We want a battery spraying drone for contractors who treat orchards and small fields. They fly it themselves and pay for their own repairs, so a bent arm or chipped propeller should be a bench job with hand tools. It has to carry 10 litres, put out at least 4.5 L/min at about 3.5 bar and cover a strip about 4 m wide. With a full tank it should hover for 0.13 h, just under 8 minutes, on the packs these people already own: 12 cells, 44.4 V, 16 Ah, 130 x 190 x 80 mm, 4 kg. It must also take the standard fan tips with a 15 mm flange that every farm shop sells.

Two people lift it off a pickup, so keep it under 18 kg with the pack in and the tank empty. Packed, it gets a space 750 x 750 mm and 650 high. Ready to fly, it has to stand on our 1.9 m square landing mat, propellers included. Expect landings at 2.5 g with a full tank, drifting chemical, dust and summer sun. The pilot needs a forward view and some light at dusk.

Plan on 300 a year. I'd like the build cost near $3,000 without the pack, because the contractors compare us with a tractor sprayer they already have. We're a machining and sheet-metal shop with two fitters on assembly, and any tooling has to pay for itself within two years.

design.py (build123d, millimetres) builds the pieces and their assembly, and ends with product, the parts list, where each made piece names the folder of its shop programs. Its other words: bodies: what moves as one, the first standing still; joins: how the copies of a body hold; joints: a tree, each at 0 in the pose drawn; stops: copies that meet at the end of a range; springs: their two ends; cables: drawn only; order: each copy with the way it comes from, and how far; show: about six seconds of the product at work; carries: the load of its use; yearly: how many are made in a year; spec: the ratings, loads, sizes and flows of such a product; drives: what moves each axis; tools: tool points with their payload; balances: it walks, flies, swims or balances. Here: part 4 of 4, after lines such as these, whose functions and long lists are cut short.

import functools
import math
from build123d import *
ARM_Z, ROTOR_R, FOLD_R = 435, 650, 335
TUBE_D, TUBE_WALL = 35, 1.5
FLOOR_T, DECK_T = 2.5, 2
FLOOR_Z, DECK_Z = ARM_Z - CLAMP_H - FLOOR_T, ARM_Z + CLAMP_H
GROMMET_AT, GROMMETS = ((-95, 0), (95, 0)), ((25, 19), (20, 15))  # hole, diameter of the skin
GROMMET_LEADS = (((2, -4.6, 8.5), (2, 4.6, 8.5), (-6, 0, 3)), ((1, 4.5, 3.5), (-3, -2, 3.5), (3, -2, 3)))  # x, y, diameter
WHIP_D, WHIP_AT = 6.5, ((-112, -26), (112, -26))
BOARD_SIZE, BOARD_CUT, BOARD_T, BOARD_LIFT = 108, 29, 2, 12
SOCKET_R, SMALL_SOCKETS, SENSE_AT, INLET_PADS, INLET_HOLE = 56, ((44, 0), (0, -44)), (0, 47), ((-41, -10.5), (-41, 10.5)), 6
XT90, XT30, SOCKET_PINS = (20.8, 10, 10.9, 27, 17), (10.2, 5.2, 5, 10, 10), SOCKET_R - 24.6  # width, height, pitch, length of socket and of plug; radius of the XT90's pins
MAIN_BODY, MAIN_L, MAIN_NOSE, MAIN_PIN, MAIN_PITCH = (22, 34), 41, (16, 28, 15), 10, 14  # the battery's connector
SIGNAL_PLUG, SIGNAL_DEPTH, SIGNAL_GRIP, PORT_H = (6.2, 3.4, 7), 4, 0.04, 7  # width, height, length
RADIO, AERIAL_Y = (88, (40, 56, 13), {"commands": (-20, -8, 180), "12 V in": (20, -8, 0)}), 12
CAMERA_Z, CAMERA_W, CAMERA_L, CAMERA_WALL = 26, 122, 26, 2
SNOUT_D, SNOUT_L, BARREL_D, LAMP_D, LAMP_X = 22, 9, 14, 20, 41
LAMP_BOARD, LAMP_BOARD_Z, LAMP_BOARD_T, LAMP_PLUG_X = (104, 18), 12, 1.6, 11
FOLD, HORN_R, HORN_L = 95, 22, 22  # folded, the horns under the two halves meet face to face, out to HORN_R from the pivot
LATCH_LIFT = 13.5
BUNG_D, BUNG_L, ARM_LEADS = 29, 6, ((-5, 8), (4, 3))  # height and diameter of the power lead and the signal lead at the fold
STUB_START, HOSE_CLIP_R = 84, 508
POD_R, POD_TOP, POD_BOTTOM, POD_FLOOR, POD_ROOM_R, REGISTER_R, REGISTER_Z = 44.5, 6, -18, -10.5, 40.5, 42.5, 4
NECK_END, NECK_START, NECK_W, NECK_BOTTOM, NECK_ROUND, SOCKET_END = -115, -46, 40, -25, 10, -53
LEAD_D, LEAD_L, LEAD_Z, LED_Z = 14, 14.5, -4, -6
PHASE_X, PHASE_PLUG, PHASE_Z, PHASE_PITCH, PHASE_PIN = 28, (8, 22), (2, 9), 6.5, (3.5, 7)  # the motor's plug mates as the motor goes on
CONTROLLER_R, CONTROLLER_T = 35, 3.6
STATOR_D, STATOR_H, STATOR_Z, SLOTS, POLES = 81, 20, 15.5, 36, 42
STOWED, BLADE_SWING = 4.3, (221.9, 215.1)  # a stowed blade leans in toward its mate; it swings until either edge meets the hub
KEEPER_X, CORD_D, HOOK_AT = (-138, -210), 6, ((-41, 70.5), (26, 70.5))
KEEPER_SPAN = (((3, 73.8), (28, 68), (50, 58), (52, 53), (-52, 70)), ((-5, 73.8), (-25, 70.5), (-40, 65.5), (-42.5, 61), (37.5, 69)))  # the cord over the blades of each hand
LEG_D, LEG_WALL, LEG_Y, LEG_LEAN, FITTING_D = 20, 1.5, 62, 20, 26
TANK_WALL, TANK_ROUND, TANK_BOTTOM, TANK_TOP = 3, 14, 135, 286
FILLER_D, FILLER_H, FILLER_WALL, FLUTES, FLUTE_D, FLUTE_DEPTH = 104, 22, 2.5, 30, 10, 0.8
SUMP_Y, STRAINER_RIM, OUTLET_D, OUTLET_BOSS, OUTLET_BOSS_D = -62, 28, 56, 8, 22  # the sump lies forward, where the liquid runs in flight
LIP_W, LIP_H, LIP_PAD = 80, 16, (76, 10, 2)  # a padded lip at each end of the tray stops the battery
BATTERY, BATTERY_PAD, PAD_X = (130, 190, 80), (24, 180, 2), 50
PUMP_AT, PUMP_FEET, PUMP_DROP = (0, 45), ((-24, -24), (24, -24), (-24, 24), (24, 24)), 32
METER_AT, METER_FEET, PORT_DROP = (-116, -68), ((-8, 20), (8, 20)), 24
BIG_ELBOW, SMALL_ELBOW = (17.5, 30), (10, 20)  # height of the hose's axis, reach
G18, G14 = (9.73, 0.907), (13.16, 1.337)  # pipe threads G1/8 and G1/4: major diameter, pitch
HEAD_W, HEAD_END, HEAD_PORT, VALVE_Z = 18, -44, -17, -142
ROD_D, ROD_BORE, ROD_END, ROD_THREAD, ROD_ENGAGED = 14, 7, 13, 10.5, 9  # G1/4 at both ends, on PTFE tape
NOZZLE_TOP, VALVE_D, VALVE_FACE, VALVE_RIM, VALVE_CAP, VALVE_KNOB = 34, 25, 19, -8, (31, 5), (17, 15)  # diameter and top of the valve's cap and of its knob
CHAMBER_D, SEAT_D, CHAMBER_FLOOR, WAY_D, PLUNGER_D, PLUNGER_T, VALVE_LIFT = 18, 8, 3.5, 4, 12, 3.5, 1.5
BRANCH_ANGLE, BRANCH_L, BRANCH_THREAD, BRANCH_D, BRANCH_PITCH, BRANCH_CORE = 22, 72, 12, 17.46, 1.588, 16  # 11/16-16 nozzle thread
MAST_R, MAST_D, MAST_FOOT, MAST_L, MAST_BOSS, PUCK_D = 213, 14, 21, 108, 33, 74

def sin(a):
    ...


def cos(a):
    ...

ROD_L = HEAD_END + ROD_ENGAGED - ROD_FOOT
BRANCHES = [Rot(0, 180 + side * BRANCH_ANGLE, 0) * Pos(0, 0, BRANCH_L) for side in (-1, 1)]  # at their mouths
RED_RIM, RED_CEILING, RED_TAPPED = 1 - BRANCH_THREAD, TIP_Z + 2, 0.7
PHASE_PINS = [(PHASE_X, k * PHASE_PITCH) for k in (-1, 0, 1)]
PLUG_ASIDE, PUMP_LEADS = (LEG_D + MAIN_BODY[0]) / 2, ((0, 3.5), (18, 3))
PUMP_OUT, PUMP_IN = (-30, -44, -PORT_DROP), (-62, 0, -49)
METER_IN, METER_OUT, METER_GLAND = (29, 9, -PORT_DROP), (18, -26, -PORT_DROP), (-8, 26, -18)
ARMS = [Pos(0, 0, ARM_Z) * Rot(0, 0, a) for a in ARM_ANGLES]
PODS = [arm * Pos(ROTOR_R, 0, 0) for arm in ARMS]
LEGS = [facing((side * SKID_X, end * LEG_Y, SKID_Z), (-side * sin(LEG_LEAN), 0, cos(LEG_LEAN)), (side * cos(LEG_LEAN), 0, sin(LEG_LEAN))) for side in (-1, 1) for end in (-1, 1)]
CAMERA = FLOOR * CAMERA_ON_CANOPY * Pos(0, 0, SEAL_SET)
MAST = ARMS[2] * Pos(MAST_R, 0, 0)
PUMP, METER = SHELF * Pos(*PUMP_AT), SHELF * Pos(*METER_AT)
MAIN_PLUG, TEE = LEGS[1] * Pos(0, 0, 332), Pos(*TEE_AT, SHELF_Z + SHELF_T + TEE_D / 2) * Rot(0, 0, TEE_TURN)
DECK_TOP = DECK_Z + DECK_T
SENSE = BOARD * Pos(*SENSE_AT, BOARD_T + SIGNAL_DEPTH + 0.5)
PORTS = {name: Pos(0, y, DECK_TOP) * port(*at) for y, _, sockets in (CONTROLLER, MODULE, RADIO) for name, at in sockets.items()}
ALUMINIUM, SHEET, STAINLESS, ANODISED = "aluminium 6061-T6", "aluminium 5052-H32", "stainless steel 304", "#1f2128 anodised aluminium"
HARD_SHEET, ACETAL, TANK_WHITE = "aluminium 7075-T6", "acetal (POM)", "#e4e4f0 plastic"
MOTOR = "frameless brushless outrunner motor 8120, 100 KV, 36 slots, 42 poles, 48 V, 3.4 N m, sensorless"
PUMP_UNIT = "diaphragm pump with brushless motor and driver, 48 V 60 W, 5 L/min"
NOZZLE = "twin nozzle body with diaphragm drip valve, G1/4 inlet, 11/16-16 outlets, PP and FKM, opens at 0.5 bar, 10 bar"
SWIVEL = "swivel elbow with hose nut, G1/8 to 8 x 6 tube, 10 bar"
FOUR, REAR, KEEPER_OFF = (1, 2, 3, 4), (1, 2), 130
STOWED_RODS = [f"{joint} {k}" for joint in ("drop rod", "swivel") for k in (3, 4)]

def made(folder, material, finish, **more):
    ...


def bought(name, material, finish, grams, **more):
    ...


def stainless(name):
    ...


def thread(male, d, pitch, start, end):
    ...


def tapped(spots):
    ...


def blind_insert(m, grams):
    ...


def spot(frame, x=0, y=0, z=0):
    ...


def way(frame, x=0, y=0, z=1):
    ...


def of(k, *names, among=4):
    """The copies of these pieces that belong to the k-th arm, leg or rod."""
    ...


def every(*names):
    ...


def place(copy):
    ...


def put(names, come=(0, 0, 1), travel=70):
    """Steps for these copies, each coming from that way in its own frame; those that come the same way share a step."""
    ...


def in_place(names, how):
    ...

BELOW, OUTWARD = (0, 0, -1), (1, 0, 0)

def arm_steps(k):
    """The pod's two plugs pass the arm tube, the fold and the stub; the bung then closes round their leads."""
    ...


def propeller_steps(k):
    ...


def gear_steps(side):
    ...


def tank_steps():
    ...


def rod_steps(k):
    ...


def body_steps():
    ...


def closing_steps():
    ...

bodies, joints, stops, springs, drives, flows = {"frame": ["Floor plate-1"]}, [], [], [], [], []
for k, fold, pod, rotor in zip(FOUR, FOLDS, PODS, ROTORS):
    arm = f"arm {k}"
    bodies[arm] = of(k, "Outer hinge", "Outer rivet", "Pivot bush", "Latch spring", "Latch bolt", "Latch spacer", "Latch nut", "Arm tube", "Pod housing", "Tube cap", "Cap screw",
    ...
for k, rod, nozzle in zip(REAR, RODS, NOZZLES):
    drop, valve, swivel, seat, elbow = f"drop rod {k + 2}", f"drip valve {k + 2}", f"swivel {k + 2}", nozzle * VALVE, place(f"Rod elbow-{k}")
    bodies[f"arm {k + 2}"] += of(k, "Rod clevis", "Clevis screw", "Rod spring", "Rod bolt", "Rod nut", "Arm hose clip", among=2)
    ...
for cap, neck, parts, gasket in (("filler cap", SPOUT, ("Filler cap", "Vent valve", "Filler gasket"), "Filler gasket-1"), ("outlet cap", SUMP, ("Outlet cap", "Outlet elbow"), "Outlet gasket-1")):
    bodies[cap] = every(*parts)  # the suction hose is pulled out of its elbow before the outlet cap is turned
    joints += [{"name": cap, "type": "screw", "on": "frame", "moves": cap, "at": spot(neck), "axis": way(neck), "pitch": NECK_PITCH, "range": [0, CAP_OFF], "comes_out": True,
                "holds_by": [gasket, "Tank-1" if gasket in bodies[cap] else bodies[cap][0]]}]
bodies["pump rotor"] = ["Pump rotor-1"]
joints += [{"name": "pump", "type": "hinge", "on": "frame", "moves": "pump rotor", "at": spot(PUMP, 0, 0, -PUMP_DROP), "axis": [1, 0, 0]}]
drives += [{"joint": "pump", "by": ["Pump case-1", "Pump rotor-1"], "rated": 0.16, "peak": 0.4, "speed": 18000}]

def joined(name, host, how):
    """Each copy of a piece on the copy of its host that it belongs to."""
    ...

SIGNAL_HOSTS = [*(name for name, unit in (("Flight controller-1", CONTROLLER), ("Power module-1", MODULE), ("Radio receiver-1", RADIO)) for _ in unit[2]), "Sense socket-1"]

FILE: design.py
joins = [
    *joined("Arm clamp", "Stub", "clamp"), *([dowel, clamp, "press"] for dowel, clamp in zip(every("Stub dowel"), every("Arm clamp")[::2])), *joined("Clinch nut", "Canopy bracket", "press"),
    *joined("Inner hinge", "Stub", "glue"), *joined("Outer hinge", "Arm tube", "glue"), *joined("Pivot bush", "Outer hinge", "press"),
    *joined("Pod housing", "Arm tube", "clamp"), *([f"Tube cap-{k}", f"Arm tube-{k}", "clamp"] for k in FOUR),
    *joined("Speed controller", "Pod housing", "glue"), *joined("Status lamp", "Pod housing", "glue"), *joined("Pod lens", "Pod housing", "glue"),
    *joined("Stator core", "Motor base", "glue"), *joined("Motor shaft", "Bell", "press"), *joined("Magnet ring", "Bell", "glue"), *joined("Circlip", "Motor shaft", "snap"),
    *([of(k, "Bearing outer ring")[0], f"Motor base-{k}", "press"] for k in FOUR),  # a light press, with retaining compound for when the motor is hot
    *joined("Bearing inner ring", "Motor shaft", "press"),  # a transition fit, between the bell and the circlip
    *joined("Lead grommet", "Pod housing", "press"), *joined("Phase plug", "Motor base", "glue"), *joined("Cable bung", "Inner hinge", "press"),
    *([name, "Floor plate-1", "snap"] for name in every("Battery grommet", "Grommet")), ["Rim seal-1", "Floor plate-1", "glue"],
    *joined("Pod socket", "Power board", "solder"), *joined("Small socket", "Power board", "solder"), *joined("Sense socket", "Power board", "solder"),
    *([plug, host, "press"] for plug, host in zip(every("Signal plug"), SIGNAL_HOSTS)),
    *joined("Pod plug", "Pod socket", "press"), *joined("Small plug", "Small socket", "press"), ["Main plug-1", "Main socket-1", "press"],  # plugged in by hand, on sprung pins
    *([name, "Deck plate-1", "glue"] for name in every("Flight controller", "Power module", "Radio receiver")),  # on foam tape that damps them
    *joined("Canopy washer", "Canopy bracket", "glue"), *joined("Camera", "Camera housing", "glue"), *joined("Lamp lens", "Camera housing", "glue"),
    ["Mast foot-1", "Stub-3", "clamp"], ["Tube cap-5", "Stub-3", "clamp"], ["Mast-1", "Mast foot-1", "glue"], ["Antenna puck-1", "Mast-1", "glue"],
    *joined("Arm collar", "Stub", "press"), *joined("Foam sleeve", "Skid", "press"),  # stretched over the tube by hand
    *joined("Skid plug", "Skid", "press"),
    *joined("Tank insert", "Tank", "press"), *joined("Hanging insert", "Tank", "press"),
    ["Vent valve-1", "Filler cap-1", "snap"], *joined("Battery pad", "Battery tray", "glue"), *joined("Lip pad", "Battery tray", "glue"),
    *joined("Battery strap", "Battery", "tie"),  # closed by hook and loop
    ["Plug tie-1", "Main plug-1", "tie"], ["Plug tie-1", "Leg-2", "tie"], ["Pump lead tie-1", "Leg-3", "tie"], ["Meter lead tie-1", "Leg-1", "tie"], ["Mast tie-1", "Mast-1", "tie"],
    *([f"Leg hose clip-{k}", f"Leg-{2 * k}", "tie"] for k in REAR), *([f"Arm hose clip-{k}", f"Arm tube-{k + 2}", "tie"] for k in REAR)]

order = [*body_steps(), *gear_steps(1), *gear_steps(2), *(step for k in FOUR for step in arm_steps(k)), *tank_steps(), *rod_steps(1), *rod_steps(2),
         *in_place(every("Leg hose clip", "Arm hose clip"), "tied"), *put(every("Main plug"), OUTWARD), *in_place(every("Plug tie"), "tied"), *closing_steps(),
         *in_place(every("Pump lead tie", "Meter lead tie", "Mast tie"), "tied"),
         *(step for k in FOUR for step in propeller_steps(k)), *put(every("Keeper hook")),
         {"put": ["Battery-1"], "path": [[0, 0, LIP_H], [0, 260, 0]]}, *in_place(every("Battery strap"), "threaded"), *put(every("Main socket"), BELOW, 17)]


def cable(d, finish, *runs):
    """Each run is a body, a frame and points in it; three more numbers after a point give its direction."""
    points = [(body, Vector(spot(frame, *p[:3])), Vector(way(frame, *p[3:])) if p[3:] else None) for body, frame, *run in runs for p in run]
    through = []
    for k, (body, at, along) in enumerate(points):
        chords = [(b[1] - a[1]) for a, b in zip(points[max(k - 1, 0):k + 1], points[max(k, 1):k + 2])]
        along = along or sum((chord / chord.length**2 for chord in chords), Vector())
        through.append([body, [round(v, 2) for v in at], [round(v, 4) for v in along.normalized()]])
    return {"d": d, "finish": finish, "through": through}


def slack(r, start):
    """Loose turns of a lead in the arm tube: 40 mm to give when the arm folds."""
    pitch, rise = 90, 90 / (2 * math.pi)
    return [(FOLD_R + 44 + pitch * a / 360, r * cos(start + a), r * sin(start + a), rise, -r * sin(start + a), r * cos(start + a)) for a in range(0, 631, 90)]


def tied(tie, d, angle, lead, heading):
    """A lead's run through its tie."""
    return "frame", place(tie), ((d + lead) / 2 * cos(angle), (d + lead) / 2 * sin(angle), 0, 0, 0, heading)


def plugged(at, heading):
    """A lead's end on the back of its signal plug: heading 1 leaves it, -1 arrives."""
    return "frame", at, (0, 0, SIGNAL_PLUG[2] - SIGNAL_DEPTH, 0, 0, heading)


def floored(side, lead, heading):
    """A lead's run through its hole in a grommet."""
    x, y, _ = GROMMET_LEADS[side][lead]
    return "frame", Pos(*GROMMET_AT[side], FLOOR_Z), (x, y, FLOOR_T / 2, 0, 0, heading)


BLACK, RED, GREY, HOSE = "black rubber", "red rubber", "grey rubber", "#202228 rubber"
WORLD, BOARD_TOP, PORT_Z = Location(), FLOOR_Z + FLOOR_T + BOARD_LIFT + BOARD_T, DECK_TOP + PORT_H
PLUG = MAIN_PLUG * Pos(PLUG_ASIDE, 0, 0)
# Rails. A motor takes 22 A in a loaded hover, 36 A at its rated torque and 63 A for a moment at its peak.
#   44.4 V, 80 A in hover, 148 A rated, 256 A peak: battery, 6 AWG pair, QS10 connector (180 A, 400 A peak), 6 AWG pair, power board (laid out for 256 A).
#     Pulling the connector cuts every drive; the remote control's guarded switch stops the motors over the stop line.
#   44.4 V, 63 A at most to each pod: XT90, 12 AWG twin lead through stub and fold, speed controller (80 A), phase plug, three 12 AWG tails, stator.
#   44.4 V, 3 A to the pump's driver, and 1 A to the power module: a fuse and an XT30 each.
#   5 V, 3 A from the power module: flight controller, and through it the satellite receiver and the flow meter.
#   12 V, 2 A from the power module: radio receiver, lamp board and camera.
# Signals
#   The flight controller sends pulses to each speed controller and to the pump, counts the flow meter, and reads both receivers.
#   It reads the battery's voltage from a divider on the power board (50.4 V gives 2.8 V), warns at 43.2 V and lands at 42 V.
#   A speed controller tells the rotor's angle from the phases and feeds its status lamp. There are no brakes.
#   The stop line is one pole of the radio's command lead and of each pod's signal lead; it crosses the flight controller's case without touching the processor.
#   A speed controller starts only after it has seen the stop go on and off, and has turned its rotor slowly and found it free.
cables = []
TO_PLUG = (((-128, 124, 282), (-153, 120, 259), (-184, 84, 252)), ((-128, 138, 285), (-158, 135, 258), (-185, 101, 252)))
FROM_PLUG = (((-149, 39, 407), (-167, 0, 409), (-171, -24, 374), (-122, -20, 349)), ((-158, 45, 421), (-175, 8, 412), (-166, -10, 379), (-119, -6, 367)))
for lead, (finish, side) in enumerate(((RED, -1), (BLACK, 1))):
    pin, (x, y, d) = -side * MAIN_PITCH / 2, GROMMET_LEADS[0][lead]
    foot, pad = Vector(GROMMET_AT[0][0] + x, y, BOARD_TOP), Vector(*INLET_PADS[lead], BOARD_TOP)
    out, up = (pad - foot) / 2, Vector(0, 0, (pad - foot).length / 2)  # a half circle from the grommet over to the board
    arch = [(*(foot + out * (1 - cos(a)) + up * sin(a)), *(out * sin(a) + up * cos(a))) for a in range(0, 181, 30)]
    cables += [
        cable(d, finish, ("frame", WORLD, (-BATTERY[0] / 2, 108 + 5 * side, 318, -1, 0, 0), *TO_PLUG[lead]), ("frame", PLUG, (0, pin, -MAIN_L, 0, 0, 1))),
        cable(d, finish, ("frame", PLUG, (0, pin, MAIN_L, 0, 0, 1)), ("frame", WORLD, *FROM_PLUG[lead]),
              floored(0, lead, 1), ("frame", WORLD, *arch))]
(POWER_Z, POWER_D), (SIGNAL_Z, SIGNAL_D) = ARM_LEADS
for k, arm, pod in zip(FOUR, ARMS, PODS):
    sx, sy, outer = *(math.copysign(1, v) for v in way(arm, 1, 0, 0)[:2]), f"arm {k}"
    cables += [
        cable(POWER_D, BLACK, ("frame", arm, (SOCKET_R + XT90[4], 0, BOARD_TOP + XT90[1] / 2 - ARM_Z, 1, 0, 0), (130, 0, -6), (200, 7, -5), (270, -4, -5), (FOLD_R - 20, 0, POWER_Z, 1, 0, 0),
                               (FOLD_R - 2, 0, POWER_Z, 1, 0, 0)),
              (outer, arm, (FOLD_R + 20, 0, -10), *slack(11, -45), (FOLD_R + 235, 1, -9)),
              (outer, pod, (SOCKET_END - 8, 0, LEAD_Z - 2, 1, 0, 0), (-28, 0, LEAD_Z - 0.5, 1, 0, 0))),
        cable(SIGNAL_D, GREY, plugged(PORTS[f"pod {k}"], 1), ("frame", WORLD, (sx * 44, sy * 32, DECK_TOP + 1)),
              ("frame", arm, (STUB_START - 2, 0, 7), (130, 0, 6), (200, -6, 6), (270, 4, 5), (FOLD_R - 20, 0, SIGNAL_Z, 1, 0, 0), (FOLD_R - 2, 0, SIGNAL_Z, 1, 0, 0)),
              (outer, arm, (FOLD_R + 20, 2, 8), *slack(12.5, 135)),
              (outer, pod, (SOCKET_END - 8, 0, LEAD_Z + 4.5, 1, 0, 0), (-42, 0, LEAD_Z + 4.5, 1, 0, 0), (-28, 6, -1, 1, 0.3, -0.2))),
        *(cable(4.2, finish, (outer, pod, (x, y, PHASE_Z[1], 0, 0, 1), (x, y, STATOR_Z - 2, 0, 0, 1))) for finish, (x, y) in zip((RED, BLACK, "blue rubber"), PHASE_PINS)),  # 12 AWG
        *(cable(1.2, finish, (outer, pod, (30, side * 15, POD_FLOOR + CONTROLLER_T, 0.6, -side * 0.6, 1), (33.6, side * 8, LED_Z + 1), (POD_ROOM_R - 4, side * 1.27, LED_Z, 1, -side, -0.2)))
          for finish, side in ((RED, 1), (BLACK, -1)))]  # status lamp
    (hook_y, hook_z), (*over, far), side, r = HOOK_AT[1 - k % 2], KEEPER_SPAN[1 - k % 2], 1 if k % 2 else -1, (TUBE_D + CORD_D) / 2
    under = [(side * r, -8), (side * 12, -24), (0, -31.5), (-side * 12, -24), (-side * r, -8)] if k == 3 else [(side * r * cos(a), -r * sin(a)) for a in (20, 55, 90, 125, 160)]  # on arm 3, round the hose too
    loop = [(hook_y + side * 7, hook_z + 3.5), *over, *under, far, (hook_y - side * 7, hook_z + 3.5)]
    cables += [cable(CORD_D, BLACK, (f"keeper {k}", pod, *((KEEPER_X[1 - k % 2] + x, y, z) for y, z in loop))) for x in (-CORD_D / 2, CORD_D / 2)]  # the keeper's cord
cables += [
    cable(3, RED, ("frame", WORLD, (*SMALL_SOCKETS[1], BOARD_TOP + XT30[3] + XT30[4], 0, 0, 1), (0, -47, 463, 0, -1, 1.2)), plugged(PORTS["feed"], -1)),
    cable(2, GREY, plugged(SENSE, 1), ("frame", WORLD, (7, 52, DECK_TOP - 2)), plugged(PORTS["battery"], -1)),  # the battery's voltage
    cable(3, GREY, plugged(PORTS["5 V out"], 1), ("frame", WORLD, (-34, -78, PORT_Z - 2), (-35, -74, PORT_Z - 2)), plugged(PORTS["5 V in"], -1)),
    cable(3, GREY, plugged(PORTS["radio"], 1), ("frame", WORLD, (-36, 65, PORT_Z - 3), (-36, 70, PORT_Z - 2)), plugged(PORTS["commands"], -1)),
    cable(3, BLACK, plugged(PORTS["12 V out"], 1), ("frame", WORLD, (43, -22, PORT_Z + 4), (44, 17, PORT_Z + 4)),
          plugged(PORTS["12 V in"], -1)),  # 12 V out, video in
    # The camera's and the lamps' leads lie in a loop under the deck's notch, so that the canopy lifts 180 mm with them plugged in
    cable(3, BLACK, plugged(PORTS["camera"], 1), ("frame", WORLD, (-4, -136, 456), (-22, -142, 438), (-46, -128, 426), (-42, -98, 420), (-14, -92, 421), (0, -122, 428)),
          ("frame", CAMERA, (0, 0, -8, 0, 0, 1), (0, 0, CAMERA_L + SNOUT_L - 20, 0, 0, 1))),
    *(cable(1.6, finish, ("frame", PORTS["lamps"], (y, 0, SIGNAL_PLUG[2] - SIGNAL_DEPTH, 0, 0, 1)),
            ("frame", WORLD, (13 + y, -136, 456), (28, -142 - y, 438), (50, -128, 426 + y), (46, -98, 420 + y), (20, -92, 421 + y), (6, -122, 428 + y)),
            ("frame", CAMERA, (3.2, y, -8, 0, 0, 1), (3.4, y, 1), (LAMP_PLUG_X, y, LAMP_BOARD_Z, 0, 0, 1))) for finish, y in ((RED, 1), (BLACK, -1))),
    *(cable(2, BLACK, ("frame", WORLD, (math.copysign(RADIO[1][0] / 2 + 8, x), RADIO[0] + AERIAL_Y, PORT_Z, x, 0, 0), (0.62 * x, 74, PORT_Z + 2), (0.9 * x, 28, PORT_Z - 1), (0.96 * x, -8, 452),
                       (x, y, FLOOR_Z + 8, 0, 0, -1))) for x, y in WHIP_AT),  # antennas
    cable(3.5, BLACK, ("frame", MAST, (14, -10, MAST_FOOT + MAST_L - 3, 0, 0, -1)), tied("Mast tie-1", MAST_D, 0, 3.5, -1), ("frame", MAST, (16, -15, 30), (16, -21, 2)),
          ("frame", ARMS[2], (MAST_R + 13, -13, -19), (MAST_R, 0, -24.5), (180, 12, -31), (140, 8, -36)),
          ("frame", WORLD, (86, 56, 398), (94, 20, 391)), floored(1, 0, 1), ("frame", WORLD, (95, 6, 450), (74, 7, PORT_Z, -1, 0, 0)), plugged(PORTS["satellites"], -1)),
    cable(3.5, BLACK, ("frame", WORLD, (*SMALL_SOCKETS[0], BOARD_TOP + XT30[3] + XT30[4], 0, 0, 1), (47.5, 0, 453.5, 1, 0, 1), (56, 0, 457, 1, 0, 0), (85, -1, 436)), floored(1, 1, -1),
          ("frame", WORLD, (106, -6, 386), (133, -34, 370)), tied("Pump lead tie-1", LEG_D, *PUMP_LEADS[0], -1),
          ("frame", WORLD, (152, -32, 290), (150, -8, 230), (147, 14, 188), (116, 40, 134)), ("frame", PUMP, (44, 0, -PUMP_DROP, -1, 0, 0))),  # pump's supply
    cable(3, GREY, plugged(PORTS["pump"], 1), ("frame", WORLD, (76, -7, PORT_Z, 1, 0, 0), (97, -4, 448)), floored(1, 2, -1),
          ("frame", WORLD, (110, -10, 391), (128, -37, 374)), tied("Pump lead tie-1", LEG_D, *PUMP_LEADS[1], -1),
          ("frame", WORLD, (146, -28, 290), (148, -2, 230), (145, 21, 188), (114, 47, 134)), ("frame", PUMP, (44, 8, -PUMP_DROP, -1, 0, 0))),  # pump's command
    cable(3, BLACK, ("frame", METER, (*METER_GLAND, 0, 1, 0)), ("frame", WORLD, (-128, -16, 128), (-144, -8, 180), (-148, -12, 230), (-150, -32, 290)),
          tied("Meter lead tie-1", LEG_D, 0, 3, -1), ("frame", WORLD, (-122, -29, 373)), floored(0, 2, 1),
          ("frame", WORLD, (-99, -5, 450), (-76, -7, PORT_Z, 1, 0, 0)), plugged(PORTS["meter"], -1)),
    # Hoses: sump to pump, pump to meter, meter to tee. Each has a free bend, so it slides on and off; the outlet cap comes off to free the strainer
    cable(12, HOSE, ("frame", place("Outlet elbow-1"), (BIG_ELBOW[1], 0, BIG_ELBOW[0], 1, 0, 0)), ("frame", WORLD, (-109, -31, 81), (-111, 17, 81)), ("frame", PUMP, (*PUMP_IN, 1, 0, 0))),
    cable(8, HOSE, ("frame", PUMP, (*PUMP_OUT, 0, -1, 0)), ("frame", METER, (*METER_IN, -1, 0, 0))),
    cable(8, HOSE, ("frame", METER, (*METER_OUT, 1, 0, 0)), ("frame", WORLD, (0, -98, 112, 1, 0, 0), (104, -88, 132)), ("frame", TEE, (-30, 0, 0, 1, 0, 0)))]
EYE = -LEG_D / 2 - 5.4
TO_ARM = {3: (("frame", TEE, (30, 0, 0, 1, 0, 0)), ("frame", WORLD, (212, 8, 150)),
              ("frame", LEGS[3], (0, EYE, 190, 0, 0, 1), (0, EYE, 222, 0, 0, 1), (16, -13, 262), (20, 0, 305), (8, 22, 345))),
          4: (("frame", TEE, (0, 30, 0, 0, 1, 0)), ("frame", WORLD, (128, 28, 116), (66, 96, 118), (0, 112, 118), (-110, 104, 122), (-190, 86, 140)),
              ("frame", LEGS[1], (0, EYE, 190, 0, 0, 1), (0, EYE, 222, 0, 0, 1), (-10, -21, 262), (-10, -26, 335)))}
for k, start in TO_ARM.items():  # from the tee up a rear leg, along under its arm, to the drop rod
    cables += [cable(8, HOSE, *start, ("frame", ARMS[k - 1], (185, 0, -42), (240, 0, -32), (FOLD_R - 40, 0, -49)),
                     (f"arm {k}", ARMS[k - 1], (FOLD_R + 45, 0, -49), (445, 0, -30), (HOSE_CLIP_R, 0, -TUBE_D / 2 - 5.4, 1, 0, 0), (536, -4, -32), (564, -15, -52)),
                     (f"swivel {k}", place(f"Rod elbow-{k - 2}"), (SMALL_ELBOW[1], 0, SMALL_ELBOW[0], -1, 0, 0)))]

product = {
    "name": "Agricultural sprayer quadcopter drone, 10 L",
    "yearly": 300,
    # Every screw in a metal thread goes in with medium thread lock or has a lock nut; those that touch plastic have a nylon patch instead
    "pieces": {
        "Floor plate": made("floor_plate", HARD_SHEET, ANODISED),
        "Deck plate": made("deck_plate", HARD_SHEET, ANODISED),
        "Arm clamp": made("arm_clamp", ALUMINIUM, ANODISED),
        "Clamp screw": stainless("ISO4762 M3x16"),
        "Stub dowel": stainless("ISO2338 4x12"),
        "Floor screw, thread lock": stainless("ISO4762 M3x8"),
        "Deck screw, thread lock": stainless("ISO4762 M3x8"),
        "Canopy": made("canopy", "ASA", "#222a36 plastic"),
        "Canopy bracket": made("canopy_bracket", SHEET, ANODISED),
        "Clinch nut": stainless("CLINCH M3"),
        "Bracket screw, thread lock": stainless("ISO7380 M3x6"),
        "Canopy washer": bought("self-adhesive rubber washer M3, 3.1 x 7 x 1", "rubber EPDM", "black rubber", 0.04),
        "Canopy screw": stainless("ISO7380 M3x6"),
        "Arm collar": made("arm_collar", "rubber EPDM", "black rubber"),
        "Rim seal": bought("self-adhesive closed-cell sponge strip 3 x 2.5, 1.1 m", "foam EPDM", "black rubber", 1.5),
        "Battery grommet": bought("rubber grommet, blind, for a 25 mm hole, 25 x 19, 2.5 mm panel", "rubber", "black rubber", 3, flexible=True),
        "Grommet": bought("rubber grommet, blind, for a 20 mm hole, 20 x 15, 2.5 mm panel", "rubber", "black rubber", 2, flexible=True),
        "Whip antenna": bought("whip antenna 2.4 GHz, bulkhead 1/4-36", "plastic", "black plastic", 8, threads=[thread(True, 6.35, 0.706, (0, 0, 0), (0, 0, 8))]),
        "Antenna nut": bought("panel nut 1/4-36", "brass", "nickel", 0.4, threads=[thread(False, 6.35, 0.706, (0, 0, 0), (0, 0, 2))]),
        "Standoff": bought("hexagon standoff M3 x 12, female-female, 5.5 across flats", "aluminium", "aluminium", 0.7, threads=[thread(False, 3, 0.5, (0, 0, 0), (0, 0, BOARD_LIFT))]),
        "Standoff screw": stainless("ISO7380 M3x8"),
        "Power board": made("power_board", "FR4", "green plastic"),
        "Board screw": stainless("ISO7380 M3x6"),
        "Pod socket": bought("XT90PW-F board socket, 90 A", "nylon", "yellow plastic", 10),
        "Pod plug": bought("XT90 cable plug, 90 A", "nylon", "yellow plastic", 8),
        "Small socket": bought("XT30UPB-F board socket, 15 A", "nylon", "yellow plastic", 1),
        "Small plug": bought("XT30 cable plug, 15 A", "nylon", "yellow plastic", 1),
        "Sense socket": bought("JST GH board socket, 4 poles, upright", "nylon", "white plastic", 0.2),
        "Flight controller": bought("flight controller with gyros, accelerometers, barometer, battery voltage input and stop line wired straight through, 5 V 5 W", "aluminium", "dark grey paint", 87),
        "Power module": bought("power module 60 V to 5 V 3 A and 12 V 2 A, fused", "aluminium", "dark grey paint", 41),
        "Radio receiver": bought("radio receiver with video link and separate stop output, 2.4 GHz, 12 V 3 W", "plastic", "black plastic", 40),
        "Signal plug": bought("keyed signal plug, 4 poles, 1.25 mm pitch, 1 A a pole", "nylon", "white plastic", 0.1),
        "Camera gasket": made("camera_gasket", "foam", "black rubber"),
        "Camera housing": made("camera_housing", "ASA", "#1b1c1f plastic"),
        "Camera": bought("camera module 1080p, 12 V 1 W", "plastic", "#3a3f48 plastic", 12),
        "Lamp lens": bought("LED collimator lens 20 mm, frosted", "acrylic", "white plastic", 2),
        "Lamp board": made("lamp_board", "FR4", "white plastic"),
        "Camera washer": bought("self-adhesive rubber washer M3, 3.1 x 7 x 1", "rubber EPDM", "black rubber", 0.04),
        "Camera screw": stainless("TAPPING 2.9x9.5"),
        "Stub": made("stub", ALUMINIUM, ANODISED),
        "Cable bung": made("cable_bung", "foam", "black rubber"),
        "Inner hinge": made("inner_hinge", ALUMINIUM, ANODISED),
        "Outer hinge": made("outer_hinge", ALUMINIUM, ANODISED),
        "Inner rivet": bought("blind rivet 3.2 x 8, dome, aluminium, grip 3.5 to 5", "aluminium AlMg3.5", "aluminium", 0.4, set=True),
        "Outer rivet": bought("blind rivet 3.2 x 8, dome, aluminium, grip 3.5 to 5", "aluminium AlMg3.5", "aluminium", 0.4, set=True),
        "Pivot bush": bought("flanged bronze bush 6 x 8 x 6, flange 12 x 1", "bronze", "bronze", 1.7),
        "Brake sleeve": made("brake_sleeve", "stainless steel 303", "stainless steel"),
        "Brake spring": bought("disc spring DIN 2093 A, 12.5 x 6.2 x 0.7, 660 N, stainless", "stainless spring steel", "stainless steel", 0.5),
        "Pivot bolt": bought("shoulder screw 6 x 35, M5, stainless", "stainless steel", "stainless steel", 11.5, threads=[thread(True, 5, 0.8, (0, 0, -2.4), (0, 0, -9.5))]),
        "Pivot spacer": bought("aluminium round spacer M5 x 2, plain, outside 10", "aluminium", "black anodised aluminium", 0.3),
        "Pivot nut": stainless("ISO7040 M5"),
        "Latch lever": made("latch_lever", ALUMINIUM, ANODISED),
        "Latch spring": made("latch_spring", STAINLESS, "stainless steel"),
        "Latch bolt": bought("shoulder screw 4 x 25, M3, stainless", "stainless steel", "stainless steel", 3.6, threads=[thread(True, 3, 0.5, (0, 0, -1.5), (0, 0, -7))]),
        "Latch spacer": bought("aluminium round spacer M3 x 2, plain, outside 6", "aluminium", "black anodised aluminium", 0.1),
        "Latch nut": stainless("ISO10511 M3"),
        "Arm tube": made("arm_tube", ALUMINIUM, ANODISED),
        "Pod housing": made("pod_housing", ALUMINIUM, ANODISED),
        "Tube cap": made("tube_cap", ALUMINIUM, ANODISED),
        "Cap screw": stainless("ISO4762 M3x12"),
        "Locating screw, thread lock": stainless("ISO7380 M4x10"),
        "Speed controller": bought("speed controller, field oriented, 12S 80 A, potted, with phase socket and separate stop input", "FR4", "#17402a plastic", 80),
        "Status lamp": {"bought": "LED 5"},
        "Pod lens": made("pod_lens", "PC", "#2c2e33 plastic"),
        "Lead grommet": bought("rubber sleeve grommet for a 14 mm hole", "rubber", "black rubber", 0.6),
        "Motor base": made("motor_base", ALUMINIUM, ANODISED),
        "Motor screw, thread lock": stainless("ISO4762 M3x20"),
        "Stator core": bought(MOTOR, "electrical steel", "dark grey paint", 290),
        "Stator winding": bought(MOTOR, "copper", "copper", 120),
        "Phase plug": bought("three-pole motor plug, 3.5 mm contacts, 40 A, 80 A peak", "nylon", "yellow plastic", 4),
        "Wave washer": bought("wave spring washer for bearing 6001, 27.6 x 23 x 0.3, 40 N", "spring steel", "bright steel", 0.43, flexible=True),
        "Bearing outer ring": {"bought": "BEARING 6001"},
        "Bearing inner ring": {"bought": "BEARING 6001"},
        "Motor shaft": made("motor_shaft", "stainless steel 420", "stainless steel"),
        "Circlip": bought("shaft circlip DIN 471 12 x 1, groove 11.5 x 1.1", "stainless spring steel", "stainless steel", 0.5),
        "Bell": made("bell", ALUMINIUM, ANODISED),
        "Magnet ring": bought(MOTOR, "steel", "#1b1c1f paint", 145),
        "Hub": made("hub", ALUMINIUM, ANODISED),
        "Hub screw, thread lock": stainless("ISO4762 M3x12"),
        "Blade bush": made("blade_bush", "stainless steel 303", "stainless steel"),
        "Blade washer": bought("ptfe thrust washer 8.4 x 20 x 1.6", "ptfe", "dark grey plastic", 0.9),
        "Blade CCW": made("blade_ccw", "PA6-GF30", "#2b3345 plastic"),
        "Blade CW": made("blade_cw", "PA6-GF30", "#2b3345 plastic"),
        "Blade O-ring": {"bought": "ORING 13x2"},
        "Hub plate": made("hub_plate", ALUMINIUM, ANODISED),
        "Blade bolt, thread lock": stainless("ISO7380 M5x30"),
        "Keeper hook": bought("blade keeper: doubled elastic cord 6 x 250 with rubber hook", "rubber", "black rubber", 1.5),
        "Mast foot": made("mast_foot", ALUMINIUM, ANODISED),
        "Mast screw": stainless("ISO4762 M3x10"),
        "Mast": made("mast", ALUMINIUM, ANODISED),
        "Antenna puck": bought("satellite receiver with compass, 5 V 1 W", "plastic", "white plastic", 45),
        "Leg mount": made("leg_mount", ALUMINIUM, ANODISED),
        "Mount screw, thread lock": stainless("ISO4762 M3x8"),
        "Leg": made("leg", ALUMINIUM, ANODISED),
        "Leg bolt": stainless("ISO4762 M3x30"),
        "Skid bolt": stainless("ISO4762 M3x35"),
        "Leg nut": stainless("ISO10511 M3"),
        "Skid tee": made("skid_tee", "PA6-GF30", "#1b1c1f plastic"),
        "Skid": made("skid", ALUMINIUM, ANODISED),
        "Skid plug": bought("ribbed tube end plug for tube dia. 20 x 1-2", "polyethylene", "black plastic", 1.5, flexible=True),
        "Foam sleeve": made("foam_sleeve", "foam", "#1d1f26 rubber"),
        "Tank clamp": made("tank_clamp", ALUMINIUM, ANODISED),
        "Tank clamp screw": stainless("ISO4762 M4x35"),
        "Tank clamp nut": stainless("ISO10511 M4"),
        "Tank screw": stainless("ISO7380 M5x16"),
        "Tank": made("tank", "HDPE", TANK_WHITE),
        "Tank insert": blind_insert(4, 3),
        "Hanging insert": blind_insert(5, 4),
        "Filler cap": made("filler_cap", "PP", "white plastic"),
        "Filler gasket": made("filler_gasket", "foam", "white rubber"),
        "Vent valve": bought("duckbill and umbrella combination valve for a 4.5 mm hole, opens at 0.03 bar", "fluorosilicone", "white rubber", 0.5, flexible=True),
        "Strainer": bought("basket strainer 24 mm, 50 mesh", "polypropylene", "blue plastic", 4),
        "Outlet cap": made("outlet_cap", "PP", "white plastic", threads=[thread(False, *G14, (0, 0, 0), (0, 0, FILLER_WALL + OUTLET_BOSS))]),
        "Outlet gasket": made("outlet_gasket", "rubber FKM", "black rubber"),
        "Outlet elbow": bought("push-in elbow G1/4, 12 mm tube, swivelling, 10 bar", "pbt", "black plastic", 27, threads=[thread(True, *G14, (0, 0, 0), (0, 0, -7))]),
        "Battery tray": made("battery_tray", SHEET, ANODISED),
        "Tray screw": stainless("ISO7380 M4x10"),
        "Battery pad": made("battery_pad", "foam", "black rubber"),
        "Lip pad": bought("self-adhesive closed-cell sponge strip 10 x 2, 76 long", "foam EPDM", "black rubber", 0.3),
        "Battery": bought("lithium polymer battery 12S 44.4 V 16 Ah, with protection board and thermistor", "plastic", "#2a2c30 plastic", 4000),
        "Battery strap": bought("hook and loop strap 20 x 500", "webbing", "black fabric", 12, flexible=True),
        "Main socket": bought("QS10 anti-spark socket, keyed, 180 A, 400 A peak", "nylon", "black plastic", 32),
        "Main plug": bought("QS10 anti-spark plug, keyed and shrouded, 180 A, 400 A peak", "nylon", "black plastic", 32),
        "Plug tie": bought("releasable nylon band 4.8 x 200", "pa66", "black plastic", 1.4, flexible=True),
        "Pump shelf": made("pump_shelf", HARD_SHEET, ANODISED),
        "Shelf screw": stainless("ISO7380 M4x10"),
        "Pump case": bought(PUMP_UNIT, "plastic", "black plastic", 290, threads=tapped(PUMP_FEET)),
        "Pump rotor": bought(PUMP_UNIT, "steel", "steel", 98),
        "Flow meter": bought("turbine flow meter 0.5 to 10 L/min, Hall sensor, 5 V", "acetal", "black plastic", 40, threads=tapped(METER_FEET)),
        "Pump screw": stainless("ISO7380 M3x10"),
        "Hose tee": bought("push-in tee, 8 mm tube, 10 bar", "pbt", "black plastic", 18),
        "Tee screw": stainless("ISO4762 M3x25"),
        "Tee nut": stainless("ISO10511 M3"),
        "Leg hose clip": bought("hose clip band, 20 mm tube to 8 mm hose", "pa66", "black plastic", 1.2, flexible=True),
        "Arm hose clip": bought("hose clip band, 35 mm tube to 8 mm hose", "pa66", "black plastic", 1.7, flexible=True),
        "Pump lead tie": bought("cable tie 3.6 x 140, nylon, 180 N", "pa66", "black plastic", 0.7, flexible=True),
        "Meter lead tie": bought("cable tie 3.6 x 140, nylon, 180 N", "pa66", "black plastic", 0.7, flexible=True),
        "Mast tie": bought("cable tie 3.6 x 140, nylon, 180 N", "pa66", "black plastic", 0.7, flexible=True),
        "Rod clevis": made("rod_clevis", ALUMINIUM, ANODISED),
        "Clevis screw": stainless("ISO4762 M3x10"),
        "Rod bolt": stainless("ISO4762 M4x25"),
        "Rod spring": bought("disc spring DIN 2093 A, 8 x 4.2 x 0.4, 210 N, stainless", "stainless spring steel", "stainless steel", 0.11),
        "Rod nut": stainless("ISO10511 M4"),
        "Rod head": made("rod_head", ACETAL, "#1b1c1f plastic", threads=[thread(False, *G14, (0, 0, HEAD_END), (0, 0, HEAD_END + ROD_ENGAGED + 2.5))]),
        "Elbow stem": bought(SWIVEL, "acetal", "black plastic", 1, threads=[thread(True, *G18, (0, 0, 0), (0, 0, -6))]),
        "Rod elbow": bought(SWIVEL, "acetal", "black plastic", 2),
        "Drop rod": made("drop_rod", ACETAL, "#1b1c1f plastic", threads=[thread(True, *G14, (0, 0, 0), (0, 0, ROD_THREAD)), thread(True, *G14, (0, 0, ROD_L), (0, 0, ROD_L - ROD_THREAD))]),
        "Nozzle body": bought(NOZZLE, "polypropylene", "#1b1c1f plastic", 42, threads=[thread(False, *G14, (0, 0, NOZZLE_TOP), (0, 0, NOZZLE_TOP - ROD_ENGAGED - 2)),
                              *(thread(True, BRANCH_D, BRANCH_PITCH, spot(at), spot(at, 0, 0, -BRANCH_THREAD)) for at in BRANCHES)]),
        "Valve plunger": bought(NOZZLE, "rubber FKM", "black rubber", 2),
        "Tip gasket": bought("nozzle cap gasket 15.5 x 9 x 1.5, FKM", "rubber FKM", "black rubber", 0.2),
        "Fan tip": bought("flat fan spray tip 110-03, 15 mm flange", "acetal", "red plastic", 1),
        "Nozzle cap": made("nozzle_cap", ACETAL, "#d41f26 plastic", threads=[thread(False, BRANCH_D, BRANCH_PITCH, (0, 0, RED_TAPPED), (0, 0, RED_RIM))]),
    },
    "bodies": bodies,

    "joins": joins,
    "joints": joints,
    "stops": stops,
    "springs": springs,
    "drives": drives,
    "cables": cables,
    "order": order,
    "carries": [{"on": ["Tank-1"], "newtons": 100}],  # the liquid
    "balances": True,
    "tools": [{"on": "Tank-1", "at": [0, 0, TANK_BOTTOM], "payload_kg": 10}],
    "show": [
        {"move": {**{f"latch {k}": LATCH_LIFT for k in FOUR}, **{name: 90 for name in STOWED_RODS}}, "seconds": 0.5},
        {"move": {f"fold {k}": FOLD for k in FOUR}, "seconds": 0.9},
        {"move": {f"fold {k}": 0 for k in FOUR}, "seconds": 0.9},
        {"move": {**{f"latch {k}": 0 for k in FOUR}, **{name: 0 for name in STOWED_RODS}}, "seconds": 0.5},
        {"move": {f"keeper {k}": KEEPER_OFF for k in FOUR}, "seconds": 0.4},
        {"move": {f"blade {k}{side}": 90 + STOWED for k in FOUR for side in "ab"}, "seconds": 0.8},
        {"move": {"pump": 2160, "drip valve 3": VALVE_LIFT, "drip valve 4": VALVE_LIFT, **{f"rotor {k}": 1440 for k in FOUR}}, "seconds": 2.5, "steady": True}],
    "spec": {"grams": 16000,  # 12 kg and the battery
             "volts": 44.4, "watts": 3500, "run_hours": 0.13, "rpm": 3100,  # hovering with a full tank
             "use": "outdoor", "flows": flows,
             "loads": [*({"on": f"Pod housing-{k}", "newtons": 150, "way": [0, 0, 1], "at": spot(pod)} for k, pod in zip(FOUR, PODS)),  # full thrust
                       {"on": "Tank-1", "newtons": 390, "way": [0, 0, -1], "at": [0, 0, TANK_BOTTOM]},  # liquid, battery, pump and tank at 2.5 g
                       *({"in": name, "bar": 0.05} for name in every("Tank", "Filler cap", "Outlet cap")),  # the tank is vented: only the liquid's head, at 2.5 g
                       *({"in": name, "bar": 3.5} for name in every("Rod head", "Drop rod", "Nozzle body"))]},
}
